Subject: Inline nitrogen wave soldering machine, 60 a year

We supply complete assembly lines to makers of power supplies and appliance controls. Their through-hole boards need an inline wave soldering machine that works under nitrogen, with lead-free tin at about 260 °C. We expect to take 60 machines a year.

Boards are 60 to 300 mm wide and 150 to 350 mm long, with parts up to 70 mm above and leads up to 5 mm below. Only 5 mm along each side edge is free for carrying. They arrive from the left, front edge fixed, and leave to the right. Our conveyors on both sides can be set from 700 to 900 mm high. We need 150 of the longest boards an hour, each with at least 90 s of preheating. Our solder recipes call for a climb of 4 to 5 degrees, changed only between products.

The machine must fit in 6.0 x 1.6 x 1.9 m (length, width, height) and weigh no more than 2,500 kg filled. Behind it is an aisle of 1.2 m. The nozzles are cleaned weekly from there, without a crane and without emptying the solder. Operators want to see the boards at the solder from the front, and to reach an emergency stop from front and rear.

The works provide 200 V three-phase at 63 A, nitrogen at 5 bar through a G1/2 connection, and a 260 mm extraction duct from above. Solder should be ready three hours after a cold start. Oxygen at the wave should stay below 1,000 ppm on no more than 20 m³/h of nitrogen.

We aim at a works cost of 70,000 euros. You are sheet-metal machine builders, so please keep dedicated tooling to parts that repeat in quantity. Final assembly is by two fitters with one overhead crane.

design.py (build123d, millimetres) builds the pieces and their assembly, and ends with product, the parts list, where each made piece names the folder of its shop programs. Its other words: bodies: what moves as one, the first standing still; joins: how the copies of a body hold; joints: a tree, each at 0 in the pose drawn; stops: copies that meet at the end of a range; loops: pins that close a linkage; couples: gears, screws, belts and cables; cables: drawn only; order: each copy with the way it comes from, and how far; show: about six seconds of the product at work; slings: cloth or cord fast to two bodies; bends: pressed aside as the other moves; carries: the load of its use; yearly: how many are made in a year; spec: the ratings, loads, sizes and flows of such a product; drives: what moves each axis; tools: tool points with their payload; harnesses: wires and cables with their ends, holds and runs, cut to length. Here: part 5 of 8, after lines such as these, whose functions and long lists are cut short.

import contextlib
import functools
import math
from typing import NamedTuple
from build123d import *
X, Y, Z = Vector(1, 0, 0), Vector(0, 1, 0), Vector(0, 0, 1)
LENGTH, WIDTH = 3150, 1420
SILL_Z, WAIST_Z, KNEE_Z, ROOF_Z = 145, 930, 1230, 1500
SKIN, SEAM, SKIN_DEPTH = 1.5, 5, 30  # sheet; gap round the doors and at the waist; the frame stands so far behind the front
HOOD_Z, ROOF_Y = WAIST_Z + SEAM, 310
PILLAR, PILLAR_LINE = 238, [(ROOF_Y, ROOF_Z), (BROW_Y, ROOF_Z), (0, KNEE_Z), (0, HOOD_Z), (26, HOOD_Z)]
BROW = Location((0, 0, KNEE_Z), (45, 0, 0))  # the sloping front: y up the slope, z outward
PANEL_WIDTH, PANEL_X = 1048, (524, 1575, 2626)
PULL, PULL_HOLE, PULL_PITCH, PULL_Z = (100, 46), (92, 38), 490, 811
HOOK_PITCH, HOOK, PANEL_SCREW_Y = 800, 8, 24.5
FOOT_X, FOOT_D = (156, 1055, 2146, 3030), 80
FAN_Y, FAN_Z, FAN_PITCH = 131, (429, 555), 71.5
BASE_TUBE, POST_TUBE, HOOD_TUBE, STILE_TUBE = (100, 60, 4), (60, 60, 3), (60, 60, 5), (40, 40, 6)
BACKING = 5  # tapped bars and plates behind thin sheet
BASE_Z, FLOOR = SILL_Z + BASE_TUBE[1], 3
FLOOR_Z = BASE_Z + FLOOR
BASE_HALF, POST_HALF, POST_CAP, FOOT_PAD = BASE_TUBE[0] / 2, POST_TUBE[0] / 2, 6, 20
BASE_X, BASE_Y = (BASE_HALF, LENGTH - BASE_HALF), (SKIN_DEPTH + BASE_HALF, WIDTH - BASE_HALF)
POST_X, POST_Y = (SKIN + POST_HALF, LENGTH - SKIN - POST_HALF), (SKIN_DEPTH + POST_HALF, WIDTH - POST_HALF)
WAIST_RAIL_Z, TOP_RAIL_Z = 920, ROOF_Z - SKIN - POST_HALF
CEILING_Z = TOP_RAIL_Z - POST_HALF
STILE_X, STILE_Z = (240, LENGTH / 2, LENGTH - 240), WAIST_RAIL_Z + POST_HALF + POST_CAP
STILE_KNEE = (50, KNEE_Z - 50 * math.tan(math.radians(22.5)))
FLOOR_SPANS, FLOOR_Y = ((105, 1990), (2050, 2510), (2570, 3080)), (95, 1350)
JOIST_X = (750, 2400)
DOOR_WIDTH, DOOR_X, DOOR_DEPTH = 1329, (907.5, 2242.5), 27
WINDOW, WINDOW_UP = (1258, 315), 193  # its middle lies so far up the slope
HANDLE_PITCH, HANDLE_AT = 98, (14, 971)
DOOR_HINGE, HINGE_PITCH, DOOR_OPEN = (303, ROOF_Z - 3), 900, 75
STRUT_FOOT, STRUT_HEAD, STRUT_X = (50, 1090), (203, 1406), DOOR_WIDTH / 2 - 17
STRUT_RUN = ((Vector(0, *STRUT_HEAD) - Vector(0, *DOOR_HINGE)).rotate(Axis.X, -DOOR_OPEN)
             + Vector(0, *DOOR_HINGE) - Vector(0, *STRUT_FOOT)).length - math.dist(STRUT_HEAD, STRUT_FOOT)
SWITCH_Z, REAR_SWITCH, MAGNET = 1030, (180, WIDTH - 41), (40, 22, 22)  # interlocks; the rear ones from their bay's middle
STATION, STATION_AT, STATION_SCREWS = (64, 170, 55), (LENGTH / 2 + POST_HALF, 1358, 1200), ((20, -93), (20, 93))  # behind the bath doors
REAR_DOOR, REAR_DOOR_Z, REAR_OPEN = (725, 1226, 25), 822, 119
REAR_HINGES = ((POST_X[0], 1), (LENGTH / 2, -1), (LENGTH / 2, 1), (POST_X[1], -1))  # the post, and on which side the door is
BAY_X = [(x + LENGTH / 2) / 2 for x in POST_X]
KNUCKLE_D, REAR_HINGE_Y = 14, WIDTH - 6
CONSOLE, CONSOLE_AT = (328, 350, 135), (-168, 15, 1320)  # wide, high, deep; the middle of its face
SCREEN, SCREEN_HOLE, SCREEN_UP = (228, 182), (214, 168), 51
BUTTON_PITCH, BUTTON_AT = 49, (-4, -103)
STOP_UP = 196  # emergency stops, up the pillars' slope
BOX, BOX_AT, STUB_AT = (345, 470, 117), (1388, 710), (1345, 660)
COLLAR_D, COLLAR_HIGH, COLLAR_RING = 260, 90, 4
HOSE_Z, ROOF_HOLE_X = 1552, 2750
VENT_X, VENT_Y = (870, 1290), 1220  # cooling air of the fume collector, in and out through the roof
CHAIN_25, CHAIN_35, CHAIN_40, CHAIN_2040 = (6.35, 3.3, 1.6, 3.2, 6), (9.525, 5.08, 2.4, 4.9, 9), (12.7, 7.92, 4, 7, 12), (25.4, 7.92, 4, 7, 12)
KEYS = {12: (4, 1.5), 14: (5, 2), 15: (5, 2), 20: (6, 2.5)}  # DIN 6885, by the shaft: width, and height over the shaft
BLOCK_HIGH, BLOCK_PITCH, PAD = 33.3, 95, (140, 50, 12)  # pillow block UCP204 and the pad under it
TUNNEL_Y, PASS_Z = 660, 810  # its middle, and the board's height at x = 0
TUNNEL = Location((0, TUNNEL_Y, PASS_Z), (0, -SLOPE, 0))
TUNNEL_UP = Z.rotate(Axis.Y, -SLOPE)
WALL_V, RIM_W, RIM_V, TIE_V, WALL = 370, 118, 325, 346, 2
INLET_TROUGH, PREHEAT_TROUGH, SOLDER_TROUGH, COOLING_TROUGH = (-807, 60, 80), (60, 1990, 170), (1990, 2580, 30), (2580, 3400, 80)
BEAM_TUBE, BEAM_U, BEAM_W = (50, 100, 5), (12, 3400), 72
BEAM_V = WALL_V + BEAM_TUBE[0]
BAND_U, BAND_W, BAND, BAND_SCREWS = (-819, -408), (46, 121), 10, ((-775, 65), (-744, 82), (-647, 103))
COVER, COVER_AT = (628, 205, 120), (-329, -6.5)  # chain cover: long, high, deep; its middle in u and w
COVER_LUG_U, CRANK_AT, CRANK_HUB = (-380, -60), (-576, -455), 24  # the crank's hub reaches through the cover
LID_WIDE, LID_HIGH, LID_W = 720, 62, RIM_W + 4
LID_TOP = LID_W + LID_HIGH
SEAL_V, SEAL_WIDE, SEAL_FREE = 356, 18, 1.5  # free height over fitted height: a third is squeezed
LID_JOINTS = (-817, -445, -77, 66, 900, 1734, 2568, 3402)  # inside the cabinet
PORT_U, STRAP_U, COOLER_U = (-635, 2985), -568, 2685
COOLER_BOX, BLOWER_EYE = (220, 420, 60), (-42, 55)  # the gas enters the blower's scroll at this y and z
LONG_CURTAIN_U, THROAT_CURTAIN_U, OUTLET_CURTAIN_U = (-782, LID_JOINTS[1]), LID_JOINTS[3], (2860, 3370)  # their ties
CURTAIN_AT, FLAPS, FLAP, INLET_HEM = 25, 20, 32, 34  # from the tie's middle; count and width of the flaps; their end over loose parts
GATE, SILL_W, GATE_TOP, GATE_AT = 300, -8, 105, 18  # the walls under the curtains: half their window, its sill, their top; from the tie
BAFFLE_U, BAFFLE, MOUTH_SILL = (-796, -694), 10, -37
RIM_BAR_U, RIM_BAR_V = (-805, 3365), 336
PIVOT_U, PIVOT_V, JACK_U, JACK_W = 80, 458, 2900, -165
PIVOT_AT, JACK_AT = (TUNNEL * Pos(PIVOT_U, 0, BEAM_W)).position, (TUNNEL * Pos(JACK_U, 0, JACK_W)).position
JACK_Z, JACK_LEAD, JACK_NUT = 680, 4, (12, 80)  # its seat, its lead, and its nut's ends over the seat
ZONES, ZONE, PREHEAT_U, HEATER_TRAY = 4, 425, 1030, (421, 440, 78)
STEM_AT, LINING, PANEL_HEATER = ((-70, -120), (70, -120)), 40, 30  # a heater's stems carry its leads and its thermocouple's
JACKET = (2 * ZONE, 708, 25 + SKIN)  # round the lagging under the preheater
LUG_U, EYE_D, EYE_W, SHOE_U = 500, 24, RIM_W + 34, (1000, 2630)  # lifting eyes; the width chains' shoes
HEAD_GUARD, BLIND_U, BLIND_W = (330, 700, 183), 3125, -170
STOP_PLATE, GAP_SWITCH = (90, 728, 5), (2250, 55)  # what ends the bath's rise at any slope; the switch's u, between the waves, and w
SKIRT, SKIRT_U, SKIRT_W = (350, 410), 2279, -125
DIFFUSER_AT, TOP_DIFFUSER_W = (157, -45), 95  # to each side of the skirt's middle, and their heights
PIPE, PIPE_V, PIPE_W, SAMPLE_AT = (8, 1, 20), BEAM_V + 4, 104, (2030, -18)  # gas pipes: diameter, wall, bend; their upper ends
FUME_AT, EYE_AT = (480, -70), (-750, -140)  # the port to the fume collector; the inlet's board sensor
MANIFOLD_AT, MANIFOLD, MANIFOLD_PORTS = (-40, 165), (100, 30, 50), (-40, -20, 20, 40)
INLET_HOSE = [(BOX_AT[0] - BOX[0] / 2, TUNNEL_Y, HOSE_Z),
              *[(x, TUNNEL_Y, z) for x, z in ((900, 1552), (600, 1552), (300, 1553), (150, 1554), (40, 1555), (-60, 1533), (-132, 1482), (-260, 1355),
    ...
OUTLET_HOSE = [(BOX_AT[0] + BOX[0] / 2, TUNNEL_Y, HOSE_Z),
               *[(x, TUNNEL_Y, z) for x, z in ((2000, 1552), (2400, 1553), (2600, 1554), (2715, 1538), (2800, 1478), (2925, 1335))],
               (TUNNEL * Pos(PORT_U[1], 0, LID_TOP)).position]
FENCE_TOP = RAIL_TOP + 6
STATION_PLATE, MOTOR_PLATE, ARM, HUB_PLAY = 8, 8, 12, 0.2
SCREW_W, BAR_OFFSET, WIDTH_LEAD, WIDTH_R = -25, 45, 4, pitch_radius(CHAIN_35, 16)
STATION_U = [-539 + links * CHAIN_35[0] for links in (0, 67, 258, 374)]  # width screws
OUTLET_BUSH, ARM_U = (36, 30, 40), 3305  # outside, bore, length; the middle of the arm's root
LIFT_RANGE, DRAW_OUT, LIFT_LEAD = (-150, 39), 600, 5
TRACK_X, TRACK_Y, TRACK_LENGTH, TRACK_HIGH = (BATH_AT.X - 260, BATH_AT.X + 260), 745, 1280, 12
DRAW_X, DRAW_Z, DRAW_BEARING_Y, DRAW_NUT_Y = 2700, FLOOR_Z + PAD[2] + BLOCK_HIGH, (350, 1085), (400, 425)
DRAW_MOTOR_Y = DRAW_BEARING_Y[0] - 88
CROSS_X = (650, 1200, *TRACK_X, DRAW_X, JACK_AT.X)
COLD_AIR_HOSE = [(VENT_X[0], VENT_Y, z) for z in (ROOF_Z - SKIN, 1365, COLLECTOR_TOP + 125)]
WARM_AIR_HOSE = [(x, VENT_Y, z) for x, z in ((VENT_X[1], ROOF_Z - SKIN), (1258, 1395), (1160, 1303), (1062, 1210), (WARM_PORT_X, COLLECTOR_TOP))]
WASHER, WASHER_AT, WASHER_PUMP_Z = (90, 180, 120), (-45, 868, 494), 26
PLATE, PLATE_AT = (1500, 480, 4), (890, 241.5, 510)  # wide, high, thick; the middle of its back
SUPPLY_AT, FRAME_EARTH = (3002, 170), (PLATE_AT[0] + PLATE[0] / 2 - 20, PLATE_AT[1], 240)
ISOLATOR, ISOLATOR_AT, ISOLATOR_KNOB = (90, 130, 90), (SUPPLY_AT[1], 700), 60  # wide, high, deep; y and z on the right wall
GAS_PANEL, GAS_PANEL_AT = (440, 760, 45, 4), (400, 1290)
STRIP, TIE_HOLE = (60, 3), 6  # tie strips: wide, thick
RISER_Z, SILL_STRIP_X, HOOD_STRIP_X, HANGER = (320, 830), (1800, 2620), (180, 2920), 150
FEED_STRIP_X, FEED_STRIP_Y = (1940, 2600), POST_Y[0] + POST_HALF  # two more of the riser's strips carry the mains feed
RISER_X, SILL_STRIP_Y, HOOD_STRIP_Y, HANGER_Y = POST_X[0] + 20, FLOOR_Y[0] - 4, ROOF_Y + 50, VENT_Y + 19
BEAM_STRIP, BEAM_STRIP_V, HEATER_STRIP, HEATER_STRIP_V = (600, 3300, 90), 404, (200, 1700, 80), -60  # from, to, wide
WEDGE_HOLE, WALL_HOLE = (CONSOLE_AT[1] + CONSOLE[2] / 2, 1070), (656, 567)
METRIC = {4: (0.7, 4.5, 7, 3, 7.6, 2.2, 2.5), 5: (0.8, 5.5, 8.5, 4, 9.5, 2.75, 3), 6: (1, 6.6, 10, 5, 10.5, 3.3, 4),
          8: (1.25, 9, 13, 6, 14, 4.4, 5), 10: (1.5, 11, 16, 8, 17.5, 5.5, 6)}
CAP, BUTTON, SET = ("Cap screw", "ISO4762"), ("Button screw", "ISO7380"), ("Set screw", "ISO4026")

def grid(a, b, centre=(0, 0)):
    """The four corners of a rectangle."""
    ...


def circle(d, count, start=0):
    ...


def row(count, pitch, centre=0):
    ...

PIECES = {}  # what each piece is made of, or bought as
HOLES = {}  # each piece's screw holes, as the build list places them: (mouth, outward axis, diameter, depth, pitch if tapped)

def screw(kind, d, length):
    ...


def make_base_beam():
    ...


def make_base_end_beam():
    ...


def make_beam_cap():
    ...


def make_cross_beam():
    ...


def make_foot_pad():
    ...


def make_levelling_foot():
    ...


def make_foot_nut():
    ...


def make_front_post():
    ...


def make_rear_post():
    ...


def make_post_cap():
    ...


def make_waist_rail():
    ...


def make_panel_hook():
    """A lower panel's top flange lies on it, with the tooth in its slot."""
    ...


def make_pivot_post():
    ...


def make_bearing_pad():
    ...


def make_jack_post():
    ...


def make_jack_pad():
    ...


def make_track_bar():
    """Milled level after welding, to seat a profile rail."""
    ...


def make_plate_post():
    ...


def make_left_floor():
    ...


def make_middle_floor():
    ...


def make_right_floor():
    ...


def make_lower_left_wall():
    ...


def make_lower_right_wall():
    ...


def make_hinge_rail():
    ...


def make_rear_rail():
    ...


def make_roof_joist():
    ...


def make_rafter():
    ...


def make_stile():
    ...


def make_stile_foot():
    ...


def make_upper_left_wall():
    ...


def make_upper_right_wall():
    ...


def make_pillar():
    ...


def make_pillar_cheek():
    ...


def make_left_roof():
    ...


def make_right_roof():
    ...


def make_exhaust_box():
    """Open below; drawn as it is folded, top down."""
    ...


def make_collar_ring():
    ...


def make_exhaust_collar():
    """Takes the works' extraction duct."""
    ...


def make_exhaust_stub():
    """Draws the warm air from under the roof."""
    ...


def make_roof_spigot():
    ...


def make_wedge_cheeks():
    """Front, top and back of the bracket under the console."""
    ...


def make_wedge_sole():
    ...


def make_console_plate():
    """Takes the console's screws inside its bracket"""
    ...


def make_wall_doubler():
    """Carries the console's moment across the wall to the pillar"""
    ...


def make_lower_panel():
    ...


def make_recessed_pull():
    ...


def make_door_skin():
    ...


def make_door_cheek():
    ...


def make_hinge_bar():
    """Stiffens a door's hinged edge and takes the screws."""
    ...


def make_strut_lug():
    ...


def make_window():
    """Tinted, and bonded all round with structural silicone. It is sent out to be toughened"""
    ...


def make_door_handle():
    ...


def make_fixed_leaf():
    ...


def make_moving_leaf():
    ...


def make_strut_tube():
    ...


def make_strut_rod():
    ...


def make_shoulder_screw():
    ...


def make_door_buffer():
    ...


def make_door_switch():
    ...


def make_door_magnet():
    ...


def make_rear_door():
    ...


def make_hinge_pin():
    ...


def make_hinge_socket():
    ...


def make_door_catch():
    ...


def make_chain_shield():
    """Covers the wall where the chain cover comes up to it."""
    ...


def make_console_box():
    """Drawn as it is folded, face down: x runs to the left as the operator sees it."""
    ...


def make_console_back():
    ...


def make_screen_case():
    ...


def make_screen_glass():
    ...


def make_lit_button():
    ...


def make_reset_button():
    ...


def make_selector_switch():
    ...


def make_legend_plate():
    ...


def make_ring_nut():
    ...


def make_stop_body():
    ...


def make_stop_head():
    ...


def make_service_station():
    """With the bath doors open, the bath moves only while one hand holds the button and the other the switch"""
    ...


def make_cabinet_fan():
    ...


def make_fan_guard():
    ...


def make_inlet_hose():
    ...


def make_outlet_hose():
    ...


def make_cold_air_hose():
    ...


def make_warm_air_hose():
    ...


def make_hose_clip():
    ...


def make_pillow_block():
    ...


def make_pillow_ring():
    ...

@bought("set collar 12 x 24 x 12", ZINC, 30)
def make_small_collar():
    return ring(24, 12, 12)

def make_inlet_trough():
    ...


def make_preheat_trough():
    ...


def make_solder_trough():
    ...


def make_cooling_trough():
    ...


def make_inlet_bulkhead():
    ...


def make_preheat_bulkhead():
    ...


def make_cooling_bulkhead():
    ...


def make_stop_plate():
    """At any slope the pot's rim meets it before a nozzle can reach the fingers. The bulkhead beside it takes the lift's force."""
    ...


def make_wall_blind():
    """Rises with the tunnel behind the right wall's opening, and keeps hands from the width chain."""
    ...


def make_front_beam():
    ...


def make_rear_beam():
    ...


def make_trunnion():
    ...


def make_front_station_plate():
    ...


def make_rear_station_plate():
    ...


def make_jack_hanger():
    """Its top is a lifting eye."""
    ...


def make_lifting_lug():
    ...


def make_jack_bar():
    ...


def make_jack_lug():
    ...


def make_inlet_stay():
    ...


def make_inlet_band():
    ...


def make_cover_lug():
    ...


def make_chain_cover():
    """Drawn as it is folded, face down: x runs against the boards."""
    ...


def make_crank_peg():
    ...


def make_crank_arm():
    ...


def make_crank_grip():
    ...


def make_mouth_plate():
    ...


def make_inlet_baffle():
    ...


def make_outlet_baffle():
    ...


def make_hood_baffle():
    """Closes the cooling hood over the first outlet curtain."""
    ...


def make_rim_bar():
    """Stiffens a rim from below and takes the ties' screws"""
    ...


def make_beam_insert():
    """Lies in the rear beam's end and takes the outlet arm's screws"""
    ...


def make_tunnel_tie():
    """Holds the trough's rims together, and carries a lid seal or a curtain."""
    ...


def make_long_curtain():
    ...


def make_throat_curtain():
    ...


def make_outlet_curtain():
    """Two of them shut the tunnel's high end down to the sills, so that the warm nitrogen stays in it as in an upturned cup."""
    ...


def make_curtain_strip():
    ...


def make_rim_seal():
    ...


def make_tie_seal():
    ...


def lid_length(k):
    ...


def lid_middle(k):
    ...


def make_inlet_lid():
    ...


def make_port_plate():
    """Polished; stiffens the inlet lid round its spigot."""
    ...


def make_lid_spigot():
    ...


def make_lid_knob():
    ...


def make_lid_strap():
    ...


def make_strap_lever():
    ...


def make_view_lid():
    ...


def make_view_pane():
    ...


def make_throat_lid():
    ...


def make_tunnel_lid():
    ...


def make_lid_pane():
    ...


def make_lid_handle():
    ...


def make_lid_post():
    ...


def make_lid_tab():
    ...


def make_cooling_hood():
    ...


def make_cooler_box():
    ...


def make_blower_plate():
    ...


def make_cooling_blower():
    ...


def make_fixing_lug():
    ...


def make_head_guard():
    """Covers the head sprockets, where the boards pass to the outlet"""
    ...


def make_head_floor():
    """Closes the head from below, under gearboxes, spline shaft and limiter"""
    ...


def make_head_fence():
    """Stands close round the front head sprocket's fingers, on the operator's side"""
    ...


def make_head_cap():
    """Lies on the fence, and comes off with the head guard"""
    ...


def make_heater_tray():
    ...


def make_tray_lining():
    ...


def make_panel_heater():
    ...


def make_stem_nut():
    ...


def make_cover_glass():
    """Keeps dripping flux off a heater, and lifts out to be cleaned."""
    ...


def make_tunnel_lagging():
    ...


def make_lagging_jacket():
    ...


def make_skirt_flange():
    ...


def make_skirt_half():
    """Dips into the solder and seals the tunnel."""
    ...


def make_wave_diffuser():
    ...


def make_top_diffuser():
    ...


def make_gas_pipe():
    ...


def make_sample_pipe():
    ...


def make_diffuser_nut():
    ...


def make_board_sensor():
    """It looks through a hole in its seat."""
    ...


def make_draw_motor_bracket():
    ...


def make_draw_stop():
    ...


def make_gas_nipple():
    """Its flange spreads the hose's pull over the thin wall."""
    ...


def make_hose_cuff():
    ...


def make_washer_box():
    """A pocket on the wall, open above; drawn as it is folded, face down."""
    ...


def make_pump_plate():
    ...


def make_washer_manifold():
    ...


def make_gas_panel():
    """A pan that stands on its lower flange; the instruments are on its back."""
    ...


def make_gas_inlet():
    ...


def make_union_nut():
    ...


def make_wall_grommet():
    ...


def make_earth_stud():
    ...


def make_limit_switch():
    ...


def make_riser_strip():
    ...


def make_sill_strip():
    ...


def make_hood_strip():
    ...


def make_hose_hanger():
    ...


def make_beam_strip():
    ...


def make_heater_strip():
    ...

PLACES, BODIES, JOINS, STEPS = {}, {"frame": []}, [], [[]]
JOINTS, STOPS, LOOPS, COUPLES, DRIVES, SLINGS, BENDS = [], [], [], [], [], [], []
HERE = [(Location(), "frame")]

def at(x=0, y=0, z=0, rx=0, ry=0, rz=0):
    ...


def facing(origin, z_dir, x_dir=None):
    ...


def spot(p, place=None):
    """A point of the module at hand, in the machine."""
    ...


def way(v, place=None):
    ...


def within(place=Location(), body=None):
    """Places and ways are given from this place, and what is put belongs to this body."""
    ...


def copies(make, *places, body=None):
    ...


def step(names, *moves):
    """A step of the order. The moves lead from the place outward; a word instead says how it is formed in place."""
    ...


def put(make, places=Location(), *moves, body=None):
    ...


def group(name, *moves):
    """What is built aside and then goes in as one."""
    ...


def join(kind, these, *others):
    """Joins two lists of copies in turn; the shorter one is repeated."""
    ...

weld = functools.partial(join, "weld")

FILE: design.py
def drill(copy, place, d, depth, pitch=0):
    piece, local = copy.rpartition("-")[0], PLACES[copy].inverse() * place
    hole = (tuple(round(v, 3) for v in local.position), way(Z, local), d, depth, pitch)
    if hole not in HOLES[piece]:
        HOLES[piece].append(hole)
        if pitch and "bought" in PIECES[piece]:
            PIECES[piece].setdefault("threads", []).append({"male": False, "d": d, "pitch": pitch, "from": hole[0], "to": spot(Z * -depth, local)})


def screws(make, points, out, through, into, grip, *further):
    """Screws whose heads bear at the points and look along out: clear in the copies that they pass, tapped from grip on."""
    pitch, clear = METRIC[make.d][:2]
    names = put(make, [facing(p, out) for p in points], out * (make.length + 2), *further)
    for name in names:
        for copy in through:
            drill(copy, PLACES[name], clear, make.length + 1)
        for copy in into:
            drill(copy, PLACES[name] * Pos(0, 0, -grip), make.d, round(make.length - grip + 3 * pitch, 2), pitch)
    return names


def set_screw(hub, centre, out, shaft_d, *further, d=5, length=6, hub_d=40):
    """A set screw in a hub, its tip on the shaft."""
    wall = (hub_d - shaft_d) / 2
    name, = put(screw(SET, d, length), facing(Vector(centre) + out * (shaft_d / 2 + length), out), out * (wall + 2), *further)
    drill(hub[0], PLACES[name] * Pos(0, 0, wall - length), d, round(wall) + 1, METRIC[d][0])


def joint(name, kind, origin, axis, on=None, **more):
    """A joint, and the body of the same name that it moves."""
    JOINTS.append({"name": name, "type": kind, "on": on or HERE[-1][1], "moves": name, "at": spot(origin), "axis": way(axis), **more})
    return name


def couple(follows, drive, between, **more):
    COUPLES.append({"follows": follows, "drive": drive, "between": between, **more})


def drive(name, by, rated, peak, speed, brake=False):
    DRIVES.append({"joint": name, "by": by, "rated": rated, "peak": peak, "speed": speed, "brake": brake})


def upright(x, y, z):
    """Place of a tube that stands on this point, its width along x."""
    return facing((x, y, z), -Y, Z)


def rear_hinge(post_x, side):
    return at(post_x + side * (POST_TUBE[0] + KNUCKLE_D) / 2, REAR_HINGE_Y, REAR_DOOR_Z)


def build_frame():
    """The lower weldment, painted as one, on its feet."""
    z = SILL_Z + BASE_TUBE[1] / 2
    beams = put(make_base_beam, at(BASE_TUBE[0], BASE_Y[0], z))
    cross = put(make_cross_beam, [at(x, BASE_Y[0] + BASE_HALF, z, rz=90) for x in CROSS_X], Z * 100)
    beams += put(make_base_beam, at(BASE_TUBE[0], BASE_Y[1], z), Y * 100)
    ends = put(make_base_end_beam, [at(x, SKIN_DEPTH, z, rz=90) for x in BASE_X], Z * 100)
    weld(cross + ends, beams[:1], beams[1:])
    weld(put(make_beam_cap, [at(x, WIDTH, z, rx=90) for x in BASE_X], Y * 50), ends)
    feet = [(x, y) for x in FOOT_X for y in BASE_Y]
    weld(put(make_foot_pad, [at(x, y, SILL_Z) for x, y in feet], -Z * 50), beams)
    weld(put(make_track_bar, [at(x, TRACK_Y, BASE_Z) for x in TRACK_X], Z * 50), cross[2:4], beams[:1], beams[1:])
    floors = [put(make, at(x0, FLOOR_Y[0], BASE_Z), Z * 50)[0]
              for make, (x0, _) in zip((make_left_floor, make_middle_floor, make_right_floor), FLOOR_SPANS)]
    weld(floors, beams[:1], beams[1:], [cross[0], cross[2], cross[4]], [cross[1], cross[3], cross[5]])

    front = put(make_front_post, [upright(x, POST_Y[0], BASE_Z) for x in (*POST_X, LENGTH / 3, 2 * LENGTH / 3)], Z * 50)
    weld(front, ends + beams[:1] * 2)
    rear = weld(put(make_rear_post, [upright(x, POST_Y[1], BASE_Z) for x in (*POST_X, LENGTH / 2)], Z * 50), ends + beams[1:])
    weld(put(make_post_cap, [at(x, POST_Y[1], CEILING_Z - POST_CAP) for x in (*POST_X, LENGTH / 2)], Z * 50), rear)
    for (x, side), post in zip(REAR_HINGES, (rear[0], rear[2], rear[2], rear[1])):
        weld(put(make_hinge_pin, [rear_hinge(x, side) * at(z=z) for z in row(2, HINGE_PITCH)], Y * 30), [post])
    waist = weld(put(make_waist_rail, at(SKIN, POST_Y[0], WAIST_RAIL_Z), Z * 100), front)
    weld(put(make_panel_hook, [at(x, 0, WAIST_Z - SKIN) for mid in PANEL_X for x in row(2, HOOK_PITCH, mid)], -Y * 50), waist)

    pivot_y = row(2, 2 * PIVOT_V, TUNNEL_Y)
    pivots = weld(put(make_pivot_post, [upright(SKIN + BASE_HALF, y, BASE_Z) for y in pivot_y], Z * 50), ends[:1])
    weld(put(make_bearing_pad, [at(PIVOT_AT.X, y, PIVOT_AT.Z - BLOCK_HIGH - PAD[2]) for y in pivot_y], Z * 50), pivots)
    weld(put(make_bearing_pad, [at(DRAW_X, y, FLOOR_Z) for y in DRAW_BEARING_Y], Z * 50), floors[2:])
    weld(put(make_draw_stop, [at(DRAW_X - 50, y, FLOOR_Z) for y in (DRAW_NUT_Y[0] - 10, DRAW_NUT_Y[1] + DRAW_OUT + 10)], Z * 50), floors[2:])
    weld(put(make_draw_motor_bracket, at(DRAW_X, DRAW_MOTOR_Y, DRAW_Z), Z * 50), floors[2:])
    jack = weld(put(make_jack_post, upright(JACK_AT.X, TUNNEL_Y, FLOOR_Z), Z * 50), floors[2:])
    weld(put(make_jack_pad, at(JACK_AT.X, TUNNEL_Y, JACK_Z), Z * 50), jack)
    weld(put(make_plate_post, [upright(x, PLATE_AT[1] + 20, FLOOR_Z) for x in row(2, PLATE[0] - 40, PLATE_AT[0])], Z * 50), floors[:1])
    weld(put(make_gas_panel, facing((*GAS_PANEL_AT, FLOOR_Z + GAS_PANEL[1] / 2), -Y, X), Z * 50), floors[:1])
    weld(put(make_earth_stud, facing(FRAME_EARTH, -Y, X), -Y * 30), ["Plate post-2"])
    weld(put(make_riser_strip, facing((RISER_X, POST_Y[0] + POST_HALF, RISER_Z[0]), Y, Z), X * 30), front[:1])
    weld(put(make_riser_strip, [at(x, FEED_STRIP_Y, ISOLATOR_AT[1] - 35) for x in FEED_STRIP_X], Y * 30), front[:0:-2])
    weld(put(make_sill_strip, at(SILL_STRIP_X[0], SILL_STRIP_Y, BASE_Z), Z * 30), beams[:1])
    weld(put(make_lower_left_wall, at(), -X * 50), front[:1], rear[:1], pivots)
    weld(put(make_washer_box, at(*WASHER_AT) * facing((-WASHER[0] / 2, 0, WASHER[2]), X, Y), -X * 50), ["Lower left wall-1"])
    weld(put(make_pump_plate, at(*WASHER_AT) * facing((WALL - WASHER[0] / 2, 0, WASHER_PUMP_Z + 54), X, Y), Z * 70), ["Washer box-1"])
    weld(put(make_lower_right_wall, at(LENGTH - SKIN), X * 50), front[1:2], rear[1:2])

    for k, (x, y) in enumerate(feet):
        with group(f"foot {k + 1}", -Z * 80):
            put(make_levelling_foot, at(x, y))
            put(make_foot_nut, at(x, y, SILL_Z - FOOT_PAD - 10), Z * 80)


def build_hood():
    """The upper weldment goes over the tunnel and is screwed to the waist rail and the rear posts."""
    with group("hood", Z * 700):
        rails = put(make_hinge_rail, at(SKIN, ROOF_Y + POST_HALF, TOP_RAIL_Z))
        joists = put(make_roof_joist, [at(x, ROOF_Y + POST_TUBE[0], TOP_RAIL_Z, rz=90) for x in (*POST_X, LENGTH / 2, *JOIST_X)], Y * 50)
        rails += put(make_rear_rail, at(SKIN, POST_Y[1], TOP_RAIL_Z), Y * 50)
        weld(joists, rails[:1], rails[1:])
        rafters = weld(put(make_rafter, [facing((x, *STILE_KNEE), Z - Y, Y + Z) for x in STILE_X], -Y * 50), rails[:1])
        stiles = weld(put(make_stile, [upright(x, STILE_KNEE[0], STILE_Z) for x in STILE_X], -Z * 50), rafters)
        shoes = weld(put(make_stile_foot, [at(x, STILE_KNEE[0], STILE_Z) for x in STILE_X], -Z * 50), stiles)
        walls = put(make_upper_left_wall, at(), -X * 50) + put(make_upper_right_wall, at(LENGTH - SKIN), X * 50)
        weld(walls, joists[:2])
        roofs = put(make_left_roof, at(0, 0, ROOF_Z), Z * 50) + put(make_right_roof, at(LENGTH / 2, 0, ROOF_Z), Z * 50)
        weld(roofs, rails[:1], rails[1:], joists[3:], walls)
        for x, side, wall in ((PILLAR / 2, 1, walls[:1]), (LENGTH - PILLAR / 2, -1, walls[1:])):
            with group(f"pillar at {x:.0f}", -Y * 80):
                pillar = weld(put(make_pillar, at(x)), wall)
                weld(put(make_pillar_cheek, at(x + side * (PILLAR - SKIN) / 2), X * side * 20), pillar)
        wedge = weld(put(make_wedge_cheeks, at(0, CONSOLE_AT[1]), -X * 50), walls[:1])
        weld(put(make_wall_doubler, at(SKIN), X * 30), walls[:1], ["Pillar-1"])
        weld(put(make_console_plate, at(CONSOLE_AT[0] - 40, CONSOLE_AT[1] + 80, CONSOLE_AT[2] - CONSOLE[1] / 2 - WALL - BACKING), -Z * 160), wedge)
        weld(put(make_wedge_sole, at(0, CONSOLE_AT[1]), -Z * 160), wedge, walls[:1])
        weld(put(make_hood_strip, at(HOOD_STRIP_X[0], HOOD_STRIP_Y, CEILING_Z - STRIP[0]), -Z * 30), rails[:1])
        weld(put(make_earth_stud, facing((380, HOOD_STRIP_Y + STRIP[1], TOP_RAIL_Z - 45), Y, X), Y * 30), ["Hood strip-1"])
        weld(put(make_hose_hanger, [at(x - 20, HANGER_Y, CEILING_Z - HANGER) for x in (LENGTH / 2, JOIST_X[1])], -Z * 30), joists[2::2])

        weld(put(make_exhaust_stub, at(*STUB_AT, ROOF_Z - SKIN), -Z * 50), roofs[:1])
        box = weld(put(make_exhaust_box, at(*BOX_AT, ROOF_Z + BOX[2], ry=180), Z * 50), roofs[:1])
        for side in (-1, 1):
            weld(put(make_roof_spigot, facing((BOX_AT[0] + side * BOX[0] / 2, TUNNEL_Y, HOSE_Z), X * side), X * side * 50), box)
        weld(put(make_roof_spigot, [facing((x, VENT_Y, ROOF_Z - SKIN), -Z) for x in VENT_X], -Z * 50), roofs[:1])
        ring = weld(put(make_collar_ring, at(*BOX_AT, ROOF_Z + BOX[2]), Z * 50), box)
    for x, shoe in zip(STILE_X, shoes):
        screws(screw(BUTTON, 5, 16), [(a, 65, STILE_Z) for a in row(2, 76, x)], Z, [shoe], ["Waist rail-1"], POST_CAP,
               Y * 40, X * math.copysign(150, LENGTH / 2 - x))
    for k, x in enumerate((*POST_X, LENGTH / 2)):
        screws(screw(BUTTON, 5, 16), [(x, WIDTH - y, CEILING_Z - POST_CAP) for y in (85, 115)], -Z, [f"Post cap-{k + 1}"], [joists[k]], POST_CAP)
    with within(at(*BOX_AT, ROOF_Z + BOX[2])):
        collar = put(make_exhaust_collar, at(), Z * 40)
        for x, y in circle(COLLAR_D, 6, 18):
            screws(screw(BUTTON, 4, 8), [(x, y, 10)], Vector(x, y).normalized(), collar, ring, SKIN)


def build_front_door(name, x, roof, stiles):
    """Two gas springs end its swing when they have run out. They give 20 N m against its 23 when shut, and 41 against 32 when open."""
    along, ends = Vector(0, *STRUT_HEAD) - Vector(0, *STRUT_FOOT), row(2, 2 * STRUT_X)
    with within(at(x)):
        joint(name, "hinge", (0, *DOOR_HINGE), -X, range=[0, DOOR_OPEN])
        door = JOINTS[-1]
        buffer = join("glue", put(make_door_buffer, facing((-DOOR_WIDTH / 2 - 1, SKIN_DEPTH, 1010), Y), -Y * 20), stiles[:1])
        for a, inward, hand, stile in zip(ends, (X, -X), ("left", "right"), stiles):
            foot, head = (Vector(a, *end) + inward * 10 for end in (STRUT_FOOT, STRUT_HEAD))
            swing = joint(f"{name} {hand} strut", "hinge", foot, X)
            stroke = joint(f"{name} {hand} rod", "slide", foot, along.normalized(), on=swing, range=[0, STRUT_RUN])
            LOOPS.append({"between": [stroke, name], "at": spot(head), "axis": way(X)})
            strut = step(copies(make_strut_tube, facing(foot, along, X), body=swing)
                         + copies(make_strut_rod, facing(head, along, X), body=stroke), -Y * 250)
            stud, = put(make_shoulder_screw, facing((a, *STRUT_FOOT), inward), inward * 40, -Y * 100)
            drill(stile, PLACES[stud], 6, 10, METRIC[6][0])
        with within(body=name), group(name, (Z - Y) * 200):
            skin = put(make_door_skin)
            cheeks = [weld(put(make_door_cheek, at(side * (DOOR_WIDTH - SKIN) / 2), X * side * 20), skin)[0] for side in (-1, 1)]
            bar = weld(put(make_hinge_bar, at(0, DOOR_HINGE[0] - 18, ROOF_Z - SKIN), -Z * 30), skin)
            weld(put(make_strut_lug, [facing((a, *STRUT_HEAD), X, Y + Z) for a in row(2, 2 * STRUT_X + 6)], (Y - Z) * 30), skin)
            join("glue", put(make_door_magnet, facing((math.copysign(DOOR_WIDTH / 2 - 28, LENGTH / 2 - x), SKIN, SWITCH_Z), Y, Z), Y * 30), skin)
            join("glue", put(make_window, BROW * at(0, WINDOW_UP, -SKIN - 4), (Y - Z) * 40), skin)
            with within(facing((0, *HANDLE_AT), -Y - Z, X)):
                handle = put(make_door_handle, at(), Z * 30)
                screws(screw(BUTTON, 4, 8), [(a, 0, -SKIN) for a in row(2, HANDLE_PITCH)], -Z, skin, handle, SKIN)
        for middle in row(2, HINGE_PITCH):
            with within(at(middle, *DOOR_HINGE)):
                fixed, moving = step(copies(make_fixed_leaf) + copies(make_moving_leaf, body=name), Z * 30)
                screws(screw(BUTTON, 5, 10), [(a, 20, 5) for a in row(2, 56)], Z, [fixed, roof], ["Hinge rail-1"], 2 + SKIN)
                with within(body=name):
                    screws(screw(BUTTON, 5, 10), [(a, -18, 5) for a in row(2, 56)], Z, [moving, *skin], bar, 2 + SKIN)
        for a, inward in zip(ends, (X, -X)):
            put(make_shoulder_screw, facing((a, *STRUT_HEAD), inward), inward * 40, Y * 40, -Z * 50, Y * 200, body=name)
    door["holds_by"] = strut
    STOPS.extend({"joint": name, "at": angle, "between": pair} for angle, pair in ((0, cheeks[:1] + buffer), (DOOR_OPEN, strut)))


def build_rear_door(name, post_x, side, catch):
    """It is hung on its pins while it stands open."""
    face = WIDTH - REAR_HINGE_Y
    with within(rear_hinge(post_x, side)):
        with within(body=name), group(name, Z * 30):
            door = put(make_rear_door, facing((side * (KNUCKLE_D + REAR_DOOR[0]) / 2, face, 0), -Y, X * side))
            weld(put(make_hinge_socket, [at(z=z) for z in row(2, HINGE_PITCH)], X * side * -20), door)
            magnet_at = (side * ((LENGTH / 2 - POST_X[0] - POST_TUBE[0] - KNUCKLE_D) / 2 - REAR_SWITCH[0]), face - SKIN, REAR_DOOR[1] / 2 - 15)
            join("glue", put(make_door_magnet, facing(magnet_at, -Y, X), -Y * 30), door)
            join("snap", put(make_recessed_pull, facing((side * (KNUCKLE_D / 2 + REAR_DOOR[0] - 60), face, 0), Y, Z), Y * 40), door)
        STEPS[-1][-1]["turn"] = {"at": spot((0, 0, 0)), "axis": way(Z * side), "angle": 100}
        joint(name, "hinge", (0, 0, HINGE_PITCH / 2), Z * side, range=[0, REAR_OPEN], holds_by=door + catch, lifts_off=True)
    STOPS.append({"joint": name, "at": 0, "between": door + catch})


def control(make, place, plate=None):
    """A panel control with its ring nut behind the sheet."""
    with within(place):
        if plate:
            put(plate, at(), Z * 20)
        body = put(make, at(z=1 if plate else 0), Z * 60)
        put(make_ring_nut, at(z=-SKIN - 6), -Z * 45)
    return body


def build_console():
    with within(facing(CONSOLE_AT, -Y, X)):
        box = put(make_console_box, at(ry=180), Z * 200)
        screws(screw(BUTTON, 5, 10), [(x, SKIN - CONSOLE[1] / 2, z) for x, z in grid(200, 40, (-40, -80))], Y,
               box + ["Wedge cheeks-1"], ["Console plate-1"], SKIN + WALL)
        case, _ = step(copies(make_screen_case, at(0, SCREEN_UP)) + copies(make_screen_glass, at(0, SCREEN_UP)), Z * 70)
        join("snap", [case], box)
        for make, x in zip((make_lit_button, make_lit_button, make_reset_button, make_selector_switch), row(4, BUTTON_PITCH, BUTTON_AT[0])):
            control(make, at(x, BUTTON_AT[1]), make_legend_plate)
    for name, x in (("left stop", PILLAR / 2), ("right stop", LENGTH - PILLAR / 2)):
        with within(at(x) * BROW * at(0, STOP_UP)):
            unit = step(copies(make_stop_body) + copies(make_stop_head, body=name), Z * 60)
            put(make_ring_nut, at(z=-SKIN - 6), -Z * 45)
            joint(name, "slide", (0, 0, 6), -Z, range=[0, 4], holds_by=unit)


def build_hoses():
    put(make_gas_inlet, at(*GAS_PANEL_AT, ROOF_Z), Z * 50)
    put(make_union_nut, at(*GAS_PANEL_AT, ROOF_Z - SKIN - 6), -Z * 100)
    for make, points, ends in ((make_inlet_hose, INLET_HOSE, (("Roof spigot-1", -X), ("Lid spigot-2", TUNNEL_UP))),
                               (make_outlet_hose, OUTLET_HOSE, (("Roof spigot-2", X), ("Lid spigot-3", TUNNEL_UP))),
                               (make_cold_air_hose, COLD_AIR_HOSE, (("Roof spigot-3", -Z), ("Air blower-1", Z))),
                               (make_warm_air_hose, WARM_AIR_HOSE, (("Roof spigot-4", -Z), ("Lid spigot-1", Z)))):
        hose = put(make, at(*points[0]), "threaded")  # it is bent by hand and its ends are pushed on
        for point, (port, out) in zip((points[0], points[-1]), ends):
            body = "tunnel" if port in BODIES["tunnel"] else "frame"
            clip = put(make_hose_clip, facing(point, out, Y.cross(out)), "opened", body=body)
            join("clamp", clip, join("press", hose, [port]))  # the cuff is only stretched over the bead; the clip holds it
            if body != "frame":
                SLINGS.append([*hose, "frame", body])


def build_interlocks():
    seats = [(facing((LENGTH / 2 + side * 20, STILE_KNEE[0], SWITCH_Z), X * side, Z), "Stile-2") for side in (-1, 1)]
    seats += [(at(x, REAR_SWITCH[1], CEILING_Z, rx=180), "Rear rail-1") for bay in BAY_X for x in row(2, 2 * REAR_SWITCH[0], bay)]
    for place, seat in seats:
        with within(place):
            screws(screw(BUTTON, 4, 12), [(a, 0, 6) for a in row(2, 56)], Z, put(make_door_switch, at(), Z * 30), [seat], 6)
    with within(facing(STATION_AT, X, Y)):
        screws(screw(BUTTON, 4, 8), [(a, b, 3) for a, b in STATION_SCREWS], Z, put(make_service_station, at(), Z * 30), ["Rear post-3"], 3)


def build_panels():
    """They hang on hooks, and a screw under the front door's lip locks each, so that the switchgear is opened only with a key."""
    for k, x in enumerate(PANEL_X):
        with group(f"lower panel {k + 1}", Z * 4, -Y * 100):
            panel = put(make_lower_panel, facing((x, 0, (SILL_Z + WAIST_Z) / 2), Y, -X))
            join("snap", put(make_recessed_pull, [facing((a, 0, PULL_Z), -Y, X) for a in row(2, PULL_PITCH, x)], -Y * 40), panel)
        hooks, inner = [f"Panel hook-{2 * k + n}" for n in (1, 2)], x < LENGTH / 2
        join("rests", panel, hooks)
        screws(screw(BUTTON, 4, 8), [(row(2, HOOK_PITCH, x)[inner], PANEL_SCREW_Y, WAIST_Z)], Z, panel, [hooks[inner]], SKIN)


def build_skin():
    build_panels()
    with within(facing(CONSOLE_AT, -Y, X)):
        back = put(make_console_back, at(z=-CONSOLE[2]), -Z * 40)
        screws(screw(BUTTON, 4, 8), [(-CONSOLE[0] / 2, y, 20 - CONSOLE[2]) for y in row(2, 280)], -X, ["Console box-1"], back, SKIN)
    build_front_door("left door", DOOR_X[0], "Left roof-1", ["Stile-1", "Stile-2"])
    build_front_door("right door", DOOR_X[1], "Right roof-1", ["Stile-2", "Stile-3"])
    for bay, x, pair in zip(("service", "bath"), BAY_X, (REAR_HINGES[:2], REAR_HINGES[2:])):
        with within(at(x, WIDTH - REAR_DOOR[2], BASE_Z)):
            catch = put(make_door_catch, at(), Z * 30)
            screws(screw(BUTTON, 4, 8), [(a, -16, 4) for a in row(2, 60)], Z, catch, ["Base beam-2"], 4, Z * 20, Y * 100)
        for k, hinge in enumerate(pair):
            build_rear_door(f"{bay} door {k + 1}", *hinge, catch)


def build_wall_fittings():
    wall = ["Lower left wall-1"]
    for z in FAN_Z:
        with within(facing((0, FAN_Y, z), -X, Y)):
            cooler = put(make_cabinet_fan, at(z=-SKIN, rx=180), -Z * 10, Y * -650)
            guard = put(make_fan_guard, at(), Z * 20)
            screws(screw(BUTTON, 4, 12), [(a, b, 3.5) for a, b in grid(FAN_PITCH, FAN_PITCH)], Z, guard + wall, cooler, 5)
    join("snap", put(make_wall_grommet, facing((0, *WALL_HOLE), X), -X * 20), wall)
    with within(facing((0, 172, 849), -X, Y)):
        screws(screw(BUTTON, 4, 8), [(a, 30, SKIN) for a in (15, 45)], Z, put(make_chain_shield, at(), Z * 20) + wall, ["Pivot post-1"], 3)


def gearmotor(case, shaft, size, body, plate, turn=0, grip=MOTOR_PLATE):
    """A gearmotor under a plate whose underside is z = 0; its shaft is turned so that the key meets the keyway."""
    unit = step(copies(case) + copies(shaft, at(rz=turn), body=body), -Z * 50)
    screws(screw(CAP, 6, 20), [(a, b, grip) for a, b in grid(size[4], size[4])], Z, plate, unit[:1], grip)
    return unit


def pillow_block(place, body, side):
    """Slides on from that side, and is locked on the shaft by the set screw in its inner ring."""
    with within(place * at(rz=90 - 90 * side)):
        block, inner = step(copies(make_pillow_block) + copies(make_pillow_ring, body=body), Y * 70)
        with within(body=body):
            set_screw([inner], (0, 17, 0), Z, 20, hub_d=29)
    return [block]


def bolt_down(block, seat):
    with within(HERE[-1][0].inverse() * PLACES[block[0]]):
        screws(screw(CAP, 10, 25), [(x, 0, 14 - BLOCK_HIGH) for x in row(2, BLOCK_PITCH)], Z, block, [seat], 14)


def over_key(d):
    """The diameter that a set screw meets where it bears on a shaft's key."""
    return d + 2 * KEYS[d][1]


def hub_on(make, place, shaft_d, hub_d, screw_z, travel=40, out=X):
    """Slides a hub on from +z and locks it with a set screw."""
    with within(place):
        hub = put(make, at(), Z * travel)
        set_screw(hub, (0, 0, screw_z), out, shaft_d, hub_d=hub_d)
    return hub


def limit_switch(place, seat):
    """Its lead leaves toward +x."""
    with within(place):
        screws(screw(BUTTON, 4, 12), [(8, 0, 5.5)], Z, put(make_limit_switch, at(), Z * 20), seat, 5.5)


CUFFS = {}  # the hose cuff on each port


def hose_cuff(port, place=Location()):
    with within(HERE[-1][0].inverse() * PLACES[port] * place):
        CUFFS[port], = join("clamp", put(make_hose_cuff, at(), Z * 35), [port])


def screw_in(make, place, seat, depth):
    """A unit with a thread of its own, in a tapped hole."""
    name, = put(make, place, Vector(way(Z, place)) * 60)
    male, = PIECES[make.name]["threads"]
    drill(seat[0], PLACES[name], male["d"], depth, male["pitch"])

def build_trough():
    """The tunnel's weldment, with the preheaters and the skirt."""
    troughs = put(make_inlet_trough, at(INLET_TROUGH[0]))
    for make, u, make_step, back in ((make_preheat_trough, PREHEAT_TROUGH[0], make_inlet_bulkhead, 0),
                                     (make_solder_trough, SOLDER_TROUGH[0], make_preheat_bulkhead, WALL),
                                     (make_cooling_trough, COOLING_TROUGH[0], make_cooling_bulkhead, 0)):
        closer = put(make_step, at(u - back), X * 50)
        troughs += weld(put(make, at(u), X * 50), troughs[-1:])
        weld(closer, troughs[-2:])
    weld(put(make_stop_plate, at(SOLDER_TROUGH[0] + STOP_PLATE[0] / 2, 0, -SOLDER_TROUGH[2] - STOP_PLATE[2]), -Z * 150),
         troughs[2:3], ["Preheat bulkhead-1"])
    for u in OUTLET_CURTAIN_U:
        weld(put(make_outlet_baffle, at(u + GATE_AT), X * (COOLING_TROUGH[1] - u)), troughs[3:])
    head = weld(put(make_head_floor, at(z=-COOLING_TROUGH[2]), -Z * 100), troughs[3:])
    weld(put(make_head_fence, at(), Z * 210), head)
    for side, make, make_plate in ((-1, make_front_beam, make_front_station_plate), (1, make_rear_beam, make_rear_station_plate)):
        out = Y * side * 60
        beam = weld(put(make, at(BEAM_U[0], side * (WALL_V + 25), BEAM_W), out), troughs)
        weld(put(make_trunnion, facing((PIVOT_U, side * WALL_V, BEAM_W), out), out), beam)
        weld(put(make_plate, [at(u, side * (WALL_V + STATION_PLATE / 2), SCREW_W) for u in STATION_U], out), [troughs[k] for k in (0, 1, 1, 3)])
        weld(put(make_inlet_stay, at(BAND_U[1] + 3, side * (WALL_V + BAND / 2)), out), troughs[:1], beam)
        weld(put(make_jack_hanger, at(JACK_U, side * (BEAM_V + 4)), out), beam)
        weld(put(make_lifting_lug, at(LUG_U, side * (BEAM_V - 18)), Z * 30), beam)
        weld(put(make_rim_bar, at(RIM_BAR_U[0], side * RIM_BAR_V, RIM_W - WALL), -Z * 5, Y * side * -40, Z * 40), troughs)
    weld(put(make_beam_insert, at(ARM_U, BEAM_V - BEAM_TUBE[2], BEAM_W), X * 200), beam)
    weld(put(make_wall_blind, at(BLIND_U), -Z * 200), troughs[3:])
    bar = weld(put(make_jack_bar, at(JACK_U, -BEAM_V, JACK_W + 55, rz=90), -Z * 80), ["Jack hanger-1", "Jack hanger-2"])
    weld(put(make_jack_lug, at(JACK_U, 0, JACK_W), -Z * 30), bar)
    weld(put(make_beam_strip, at(BEAM_STRIP[0], BEAM_STRIP_V, BEAM_W + BEAM_TUBE[1] / 2), Z * 30), ["Rear beam-1"])
    weld(put(make_gas_nipple, facing((FUME_AT[0], WALL_V, FUME_AT[1]), Y), Y * 30), troughs[1:2])
    weld(put(make_sample_pipe, at(SAMPLE_AT[0]), Y * 180), troughs[2:3])
    weld(put(make_cover_lug, [at(u, -WALL_V - BAND, COVER_AT[1] + COVER[1] / 2 - SKIN) for u in COVER_LUG_U], -Y * 30), ["Inlet stay-1"])

    for make, u, heights in ((make_inlet_baffle, BAFFLE_U[1], (35, -10, -66)), (make_mouth_plate, BAFFLE_U[0], (-61,))):
        plate = put(make, at(u), -X * 140)
        for side in (-1, 1):
            screws(screw(BUTTON, 5, 10), [(u, side * WALL_V, w) for w in heights], Y * side, troughs[:1], plate, WALL)

    with within(at(PREHEAT_U, 0, -PREHEAT_TROUGH[2] - JACKET[2])), group("lagging", -Z * 40):
        jacket = weld(put(make_lagging_jacket, at(-ZONE)) + put(make_lagging_jacket, at(ZONE), X * 20), troughs[1:2])
        weld(put(make_heater_strip, at(HEATER_STRIP[0] - PREHEAT_U, HEATER_STRIP_V, -HEATER_STRIP[2]), -Z * 30), jacket)
        put(make_tunnel_lagging, [at(-ZONE, 0, SKIN), at(ZONE, 0, SKIN)], Z * 40)
    for u in row(ZONES, ZONE, PREHEAT_U):
        with within(at(u, 0, WALL - PREHEAT_TROUGH[2])):
            put(make_heater_tray, at(), Z * 320)
            put(make_tray_lining, at(z=WALL), Z * 320)
            heater = put(make_panel_heater, at(z=WALL + LINING), Z * 340)
            put(make_stem_nut, [at(*stem, -WALL - 8) for stem in STEM_AT], -Z * 40)
            join("rests", put(make_cover_glass, at(z=WALL + LINING + PANEL_HEATER), Z * 240), heater)

    floor = WALL - SOLDER_TROUGH[2]
    with within(at(SKIRT_U)):
        with group("skirt", Z * 280):
            flange = put(make_skirt_flange, at(z=floor))
            halves = [weld(put(make_skirt_half, at(rz=turn), -Z * 120), flange) for turn in (0, 180)]
            weld(*halves)
            for u in row(2, 2 * DIFFUSER_AT[0]):
                put(make_wave_diffuser, facing((u, SKIRT[1] / 2, DIFFUSER_AT[1]), Y, X), Y * 430)
                put(make_diffuser_nut, facing((u, -SKIRT[1] / 2, DIFFUSER_AT[1]), -Y, X), -Y * 20)
        screws(screw(BUTTON, 5, 10), [(a, b, floor - WALL) for a in row(2, SKIRT[0] + 28) for b in row(3, 200)], -Z, troughs[2:3], flange, WALL)
        # The pipes are held by the ferrules of compression fittings, and can be undone
        join("crimp", put(make_gas_pipe, [at(u) for u in row(2, 2 * DIFFUSER_AT[0])], Y * 30), ["Wave diffuser-1", "Wave diffuser-2"])
    hose_cuff("Gas nipple-3")
    limit_switch(facing((GAP_SWITCH[0], BEAM_V, GAP_SWITCH[1]), Y, Z), ["Rear beam-1"])  # the gap switch: it stands over the bath, and is the one for 180 C
    weld(put(make_earth_stud, facing((2560, BEAM_STRIP_V + STRIP[1], 160), Y, X), Y * 30), ["Beam strip-1"])
    with within(at(*EYE_AT, -INLET_TROUGH[2], rx=180)):
        screws(screw(BUTTON, 4, 8), [(a, 0, -WALL) for a in row(2, 24)], -Z, troughs[:1], put(make_board_sensor, at(), Z * 20), WALL)
    with within(at(*MANIFOLD_AT, -INLET_TROUGH[2])):
        screws(screw(BUTTON, 4, 8), [(a, 0, 0) for a in row(2, 76)], -Z, troughs[:1], put(make_washer_manifold, at(z=WALL), Z * 40), WALL)


def lugs(cover, places):
    """Welds fixing lugs to a cover."""
    return [weld(put(make_fixing_lug, place, Vector(way(X, place)) * 20), cover)[0] for place in places]


def screw_lugs(names, seats):
    for lug, seat in zip(names, seats):
        with within(HERE[-1][0].inverse() * PLACES[lug]):
            screws(screw(BUTTON, 5, 10), [(30, 0, WALL)], Z, [], [seat], WALL)


def press_aside(curtain, u):
    """What pushes a curtain's flaps aside: the rear rail with its chain as the width is set, and at the outlet the boards."""
    fingers = [name for name in BODIES["width"] if name.startswith("Finger-")
               and abs((TUNNEL.inverse() * PLACES[name]).position.X - u - CURTAIN_AT) < CHAIN_2040[0]]
    others = ["Rail cover-4", "Board-1"] if u in OUTLET_CURTAIN_U else ["Rail cover-3"]
    BENDS.extend([*curtain, name] for name in ("Conveyor rail-2", "Finger chain-2", *fingers, *others))


def build_lids():
    rims = [(u0, u1, f"{name} trough-1") for name, (u0, u1, _) in
            zip(("Inlet", "Preheat", "Solder", "Cooling"), (INLET_TROUGH, PREHEAT_TROUGH, SOLDER_TROUGH, COOLING_TROUGH))]
    bands = {side: put(make_inlet_band, at(BAND_U[0], side * (WALL_V + BAND / 2)), Y * side * 20) for side in (-1, 1)}
    for side, band in bands.items():
        screws(screw(BUTTON, 5, 10), [(u, side * (WALL_V - WALL), w) for u, w in BAND_SCREWS], Y * -side, [rims[0][2]], band, WALL,
               Y * side * -50, Z * 100)
    put(make_top_diffuser, facing((SKIRT_U, BEAM_V, TOP_DIFFUSER_W), Y, X), Y * 610)
    put(make_diffuser_nut, facing((SKIRT_U, WALL_V - WALL, TOP_DIFFUSER_W), -Y, X), -Y * 560)
    curtains = {**dict.fromkeys(LONG_CURTAIN_U, make_long_curtain), THROAT_CURTAIN_U: make_throat_curtain,
                **dict.fromkeys(OUTLET_CURTAIN_U, make_outlet_curtain)}
    for u in sorted({*LID_JOINTS[1:-1], *curtains}):
        with within(at(u, 0, RIM_W)):
            with group(f"tie at {u}", Z * 140):
                tie = put(make_tunnel_tie)
                if u in LID_JOINTS:
                    join("glue", put(make_tie_seal, at(z=WALL), Z * 20), tie)
                if u in curtains:
                    hung = put(curtains[u], at(CURTAIN_AT), X * 20)
                    screws(screw(BUTTON, 4, 8), [(CURTAIN_AT - WALL, v, -16) for v in row(3, 280)], -X,
                           tie + hung, put(make_curtain_strip, at(CURTAIN_AT + 1), X * 100), 3)
                    if u not in LONG_CURTAIN_U:
                        press_aside(hung, u)
            rim = [name for u0, u1, name in rims if u0 < u - 16 < u1]
            for k, v in enumerate(row(2, 2 * RIM_BAR_V)):
                screws(screw(BUTTON, 5, 10), [(-16, v, WALL)], Z, tie + rim, [f"Rim bar-{k + 1}"], 2 * WALL)
    seals = join("glue", put(make_rim_seal, [at(INLET_TROUGH[0], v, RIM_W) for v in row(2, 2 * SEAL_V)], Z * 20), *[[name] for *_, name in rims])

    makes = (make_inlet_lid, make_view_lid, make_throat_lid, *[make_tunnel_lid] * 3, make_cooling_hood)
    for k, make in enumerate(makes):
        with within(at(lid_middle(k), 0, LID_TOP)):
            with group(f"lid {k + 1}", Z * 160):
                lid = put(make, at(rx=180))
                us = {make_throat_lid: (45,), make_cooling_hood: row(2, 700)}.get(make, ())
                ears = lugs(lid, [at(u, side * LID_WIDE / 2, -LID_HIGH, rz=90 * side) for u in us for side in (-1, 1)])
                if make in (make_inlet_lid, make_cooling_hood):
                    port = at(PORT_U[k > 0] - lid_middle(k))
                    weld(put(make_lid_spigot, port, Z * 20), lid)
                if make is make_inlet_lid:
                    plate = weld(put(make_port_plate, port, Z * 60), lid)
                    screws(screw(BUTTON, 5, 10), [(86, -235, -SKIN)], -Z, lid + plate, put(make_lid_knob, at(86, -235, 1), Z * 20), SKIN + 1)
                elif make is make_view_lid:
                    join("glue", put(make_view_pane, at(0, 40, -SKIN - 5), -Z * 80), lid)
                    weld(put(make_lid_post, at(-6, -270), Z * 20) + put(make_lid_tab, at(-129, -LID_WIDE / 2, -35), -Y * 20), lid)
                elif make is make_tunnel_lid:
                    join("glue", put(make_lid_pane, at(), Z * 20), lid)
                    weld(put(make_lid_handle, [at(0, v) for v in row(2, 600)], Z * 20), lid)
                elif make is make_cooling_hood:
                    weld(put(make_hood_baffle, at(OUTLET_CURTAIN_U[0] - lid_middle(k)), -Z * 70), lid)
                    guard = weld(put(make_head_guard, at(lid_length(k) / 2, 0, -6), X * 20), lid)
                    weld(put(make_head_cap, at(-lid_middle(k), 0, FENCE_TOP - LID_TOP), -Z * 90), guard)
                    with within(at(COOLER_U - lid_middle(k), 0, COOLER_BOX[2])):
                        with group("cooler box", Z * 20):
                            box = weld(put(make_cooler_box, at(rx=180)), lid)
                            plate = weld(put(make_blower_plate, at(z=-WALL), -Z * 70), box)
                        unit = put(make_cooling_blower, at(rz=180), Z * 20)
                        screws(screw(BUTTON, 5, 10), [(a, b, 3) for a, b in grid(110, 110)], Z, unit + box, plate, 3 + WALL)
                        hose_cuff("Cooling blower-1", at(0, *BLOWER_EYE, rx=90))
            if ears:
                screw_lugs(ears, ["Front beam-1", "Rear beam-1"] * 2)
            else:
                join("rests", lid, seals)

    for side, band in bands.items():
        face = side * (WALL_V + BAND)
        strap = put(make_lid_strap, at(STRAP_U, face, LID_TOP, rz=90 + 90 * side), Z * 100)
        lever = put(make_strap_lever, facing((STRAP_U, face + side * WALL, 108), Y * side, X * -side), Y * side * 20)
        screws(screw(CAP, 6, 20), [(STRAP_U, face + side * 12, 108)], Y * side, strap + lever, band, 12)


def build_chain_cover():
    top = COVER_AT[1] + COVER[1] / 2
    with group("chain cover", -Y * 140):
        cover = put(make_chain_cover, facing((COVER_AT[0], -WALL_V - BAND - COVER[2], COVER_AT[1]), Y, -X))
        weld(put(make_crank_peg, at(*CRANK_AT, top), Z * 20), cover)
    for k, u in enumerate(COVER_LUG_U):
        screws(screw(BUTTON, 5, 10), [(u, -WALL_V - BAND - 60, top)], Z, cover, [f"Cover lug-{k + 1}"], SKIN)
    with within(at(*CRANK_AT, top)):
        with within(body=joint("crank", "slide", (0, 0, 6), Z, range=[0, 30], loose=True)):  # it is kept on its peg
            step(copies(make_crank_arm) + copies(make_crank_grip, at(100, 0, CRANK_HUB)), Z * 30)
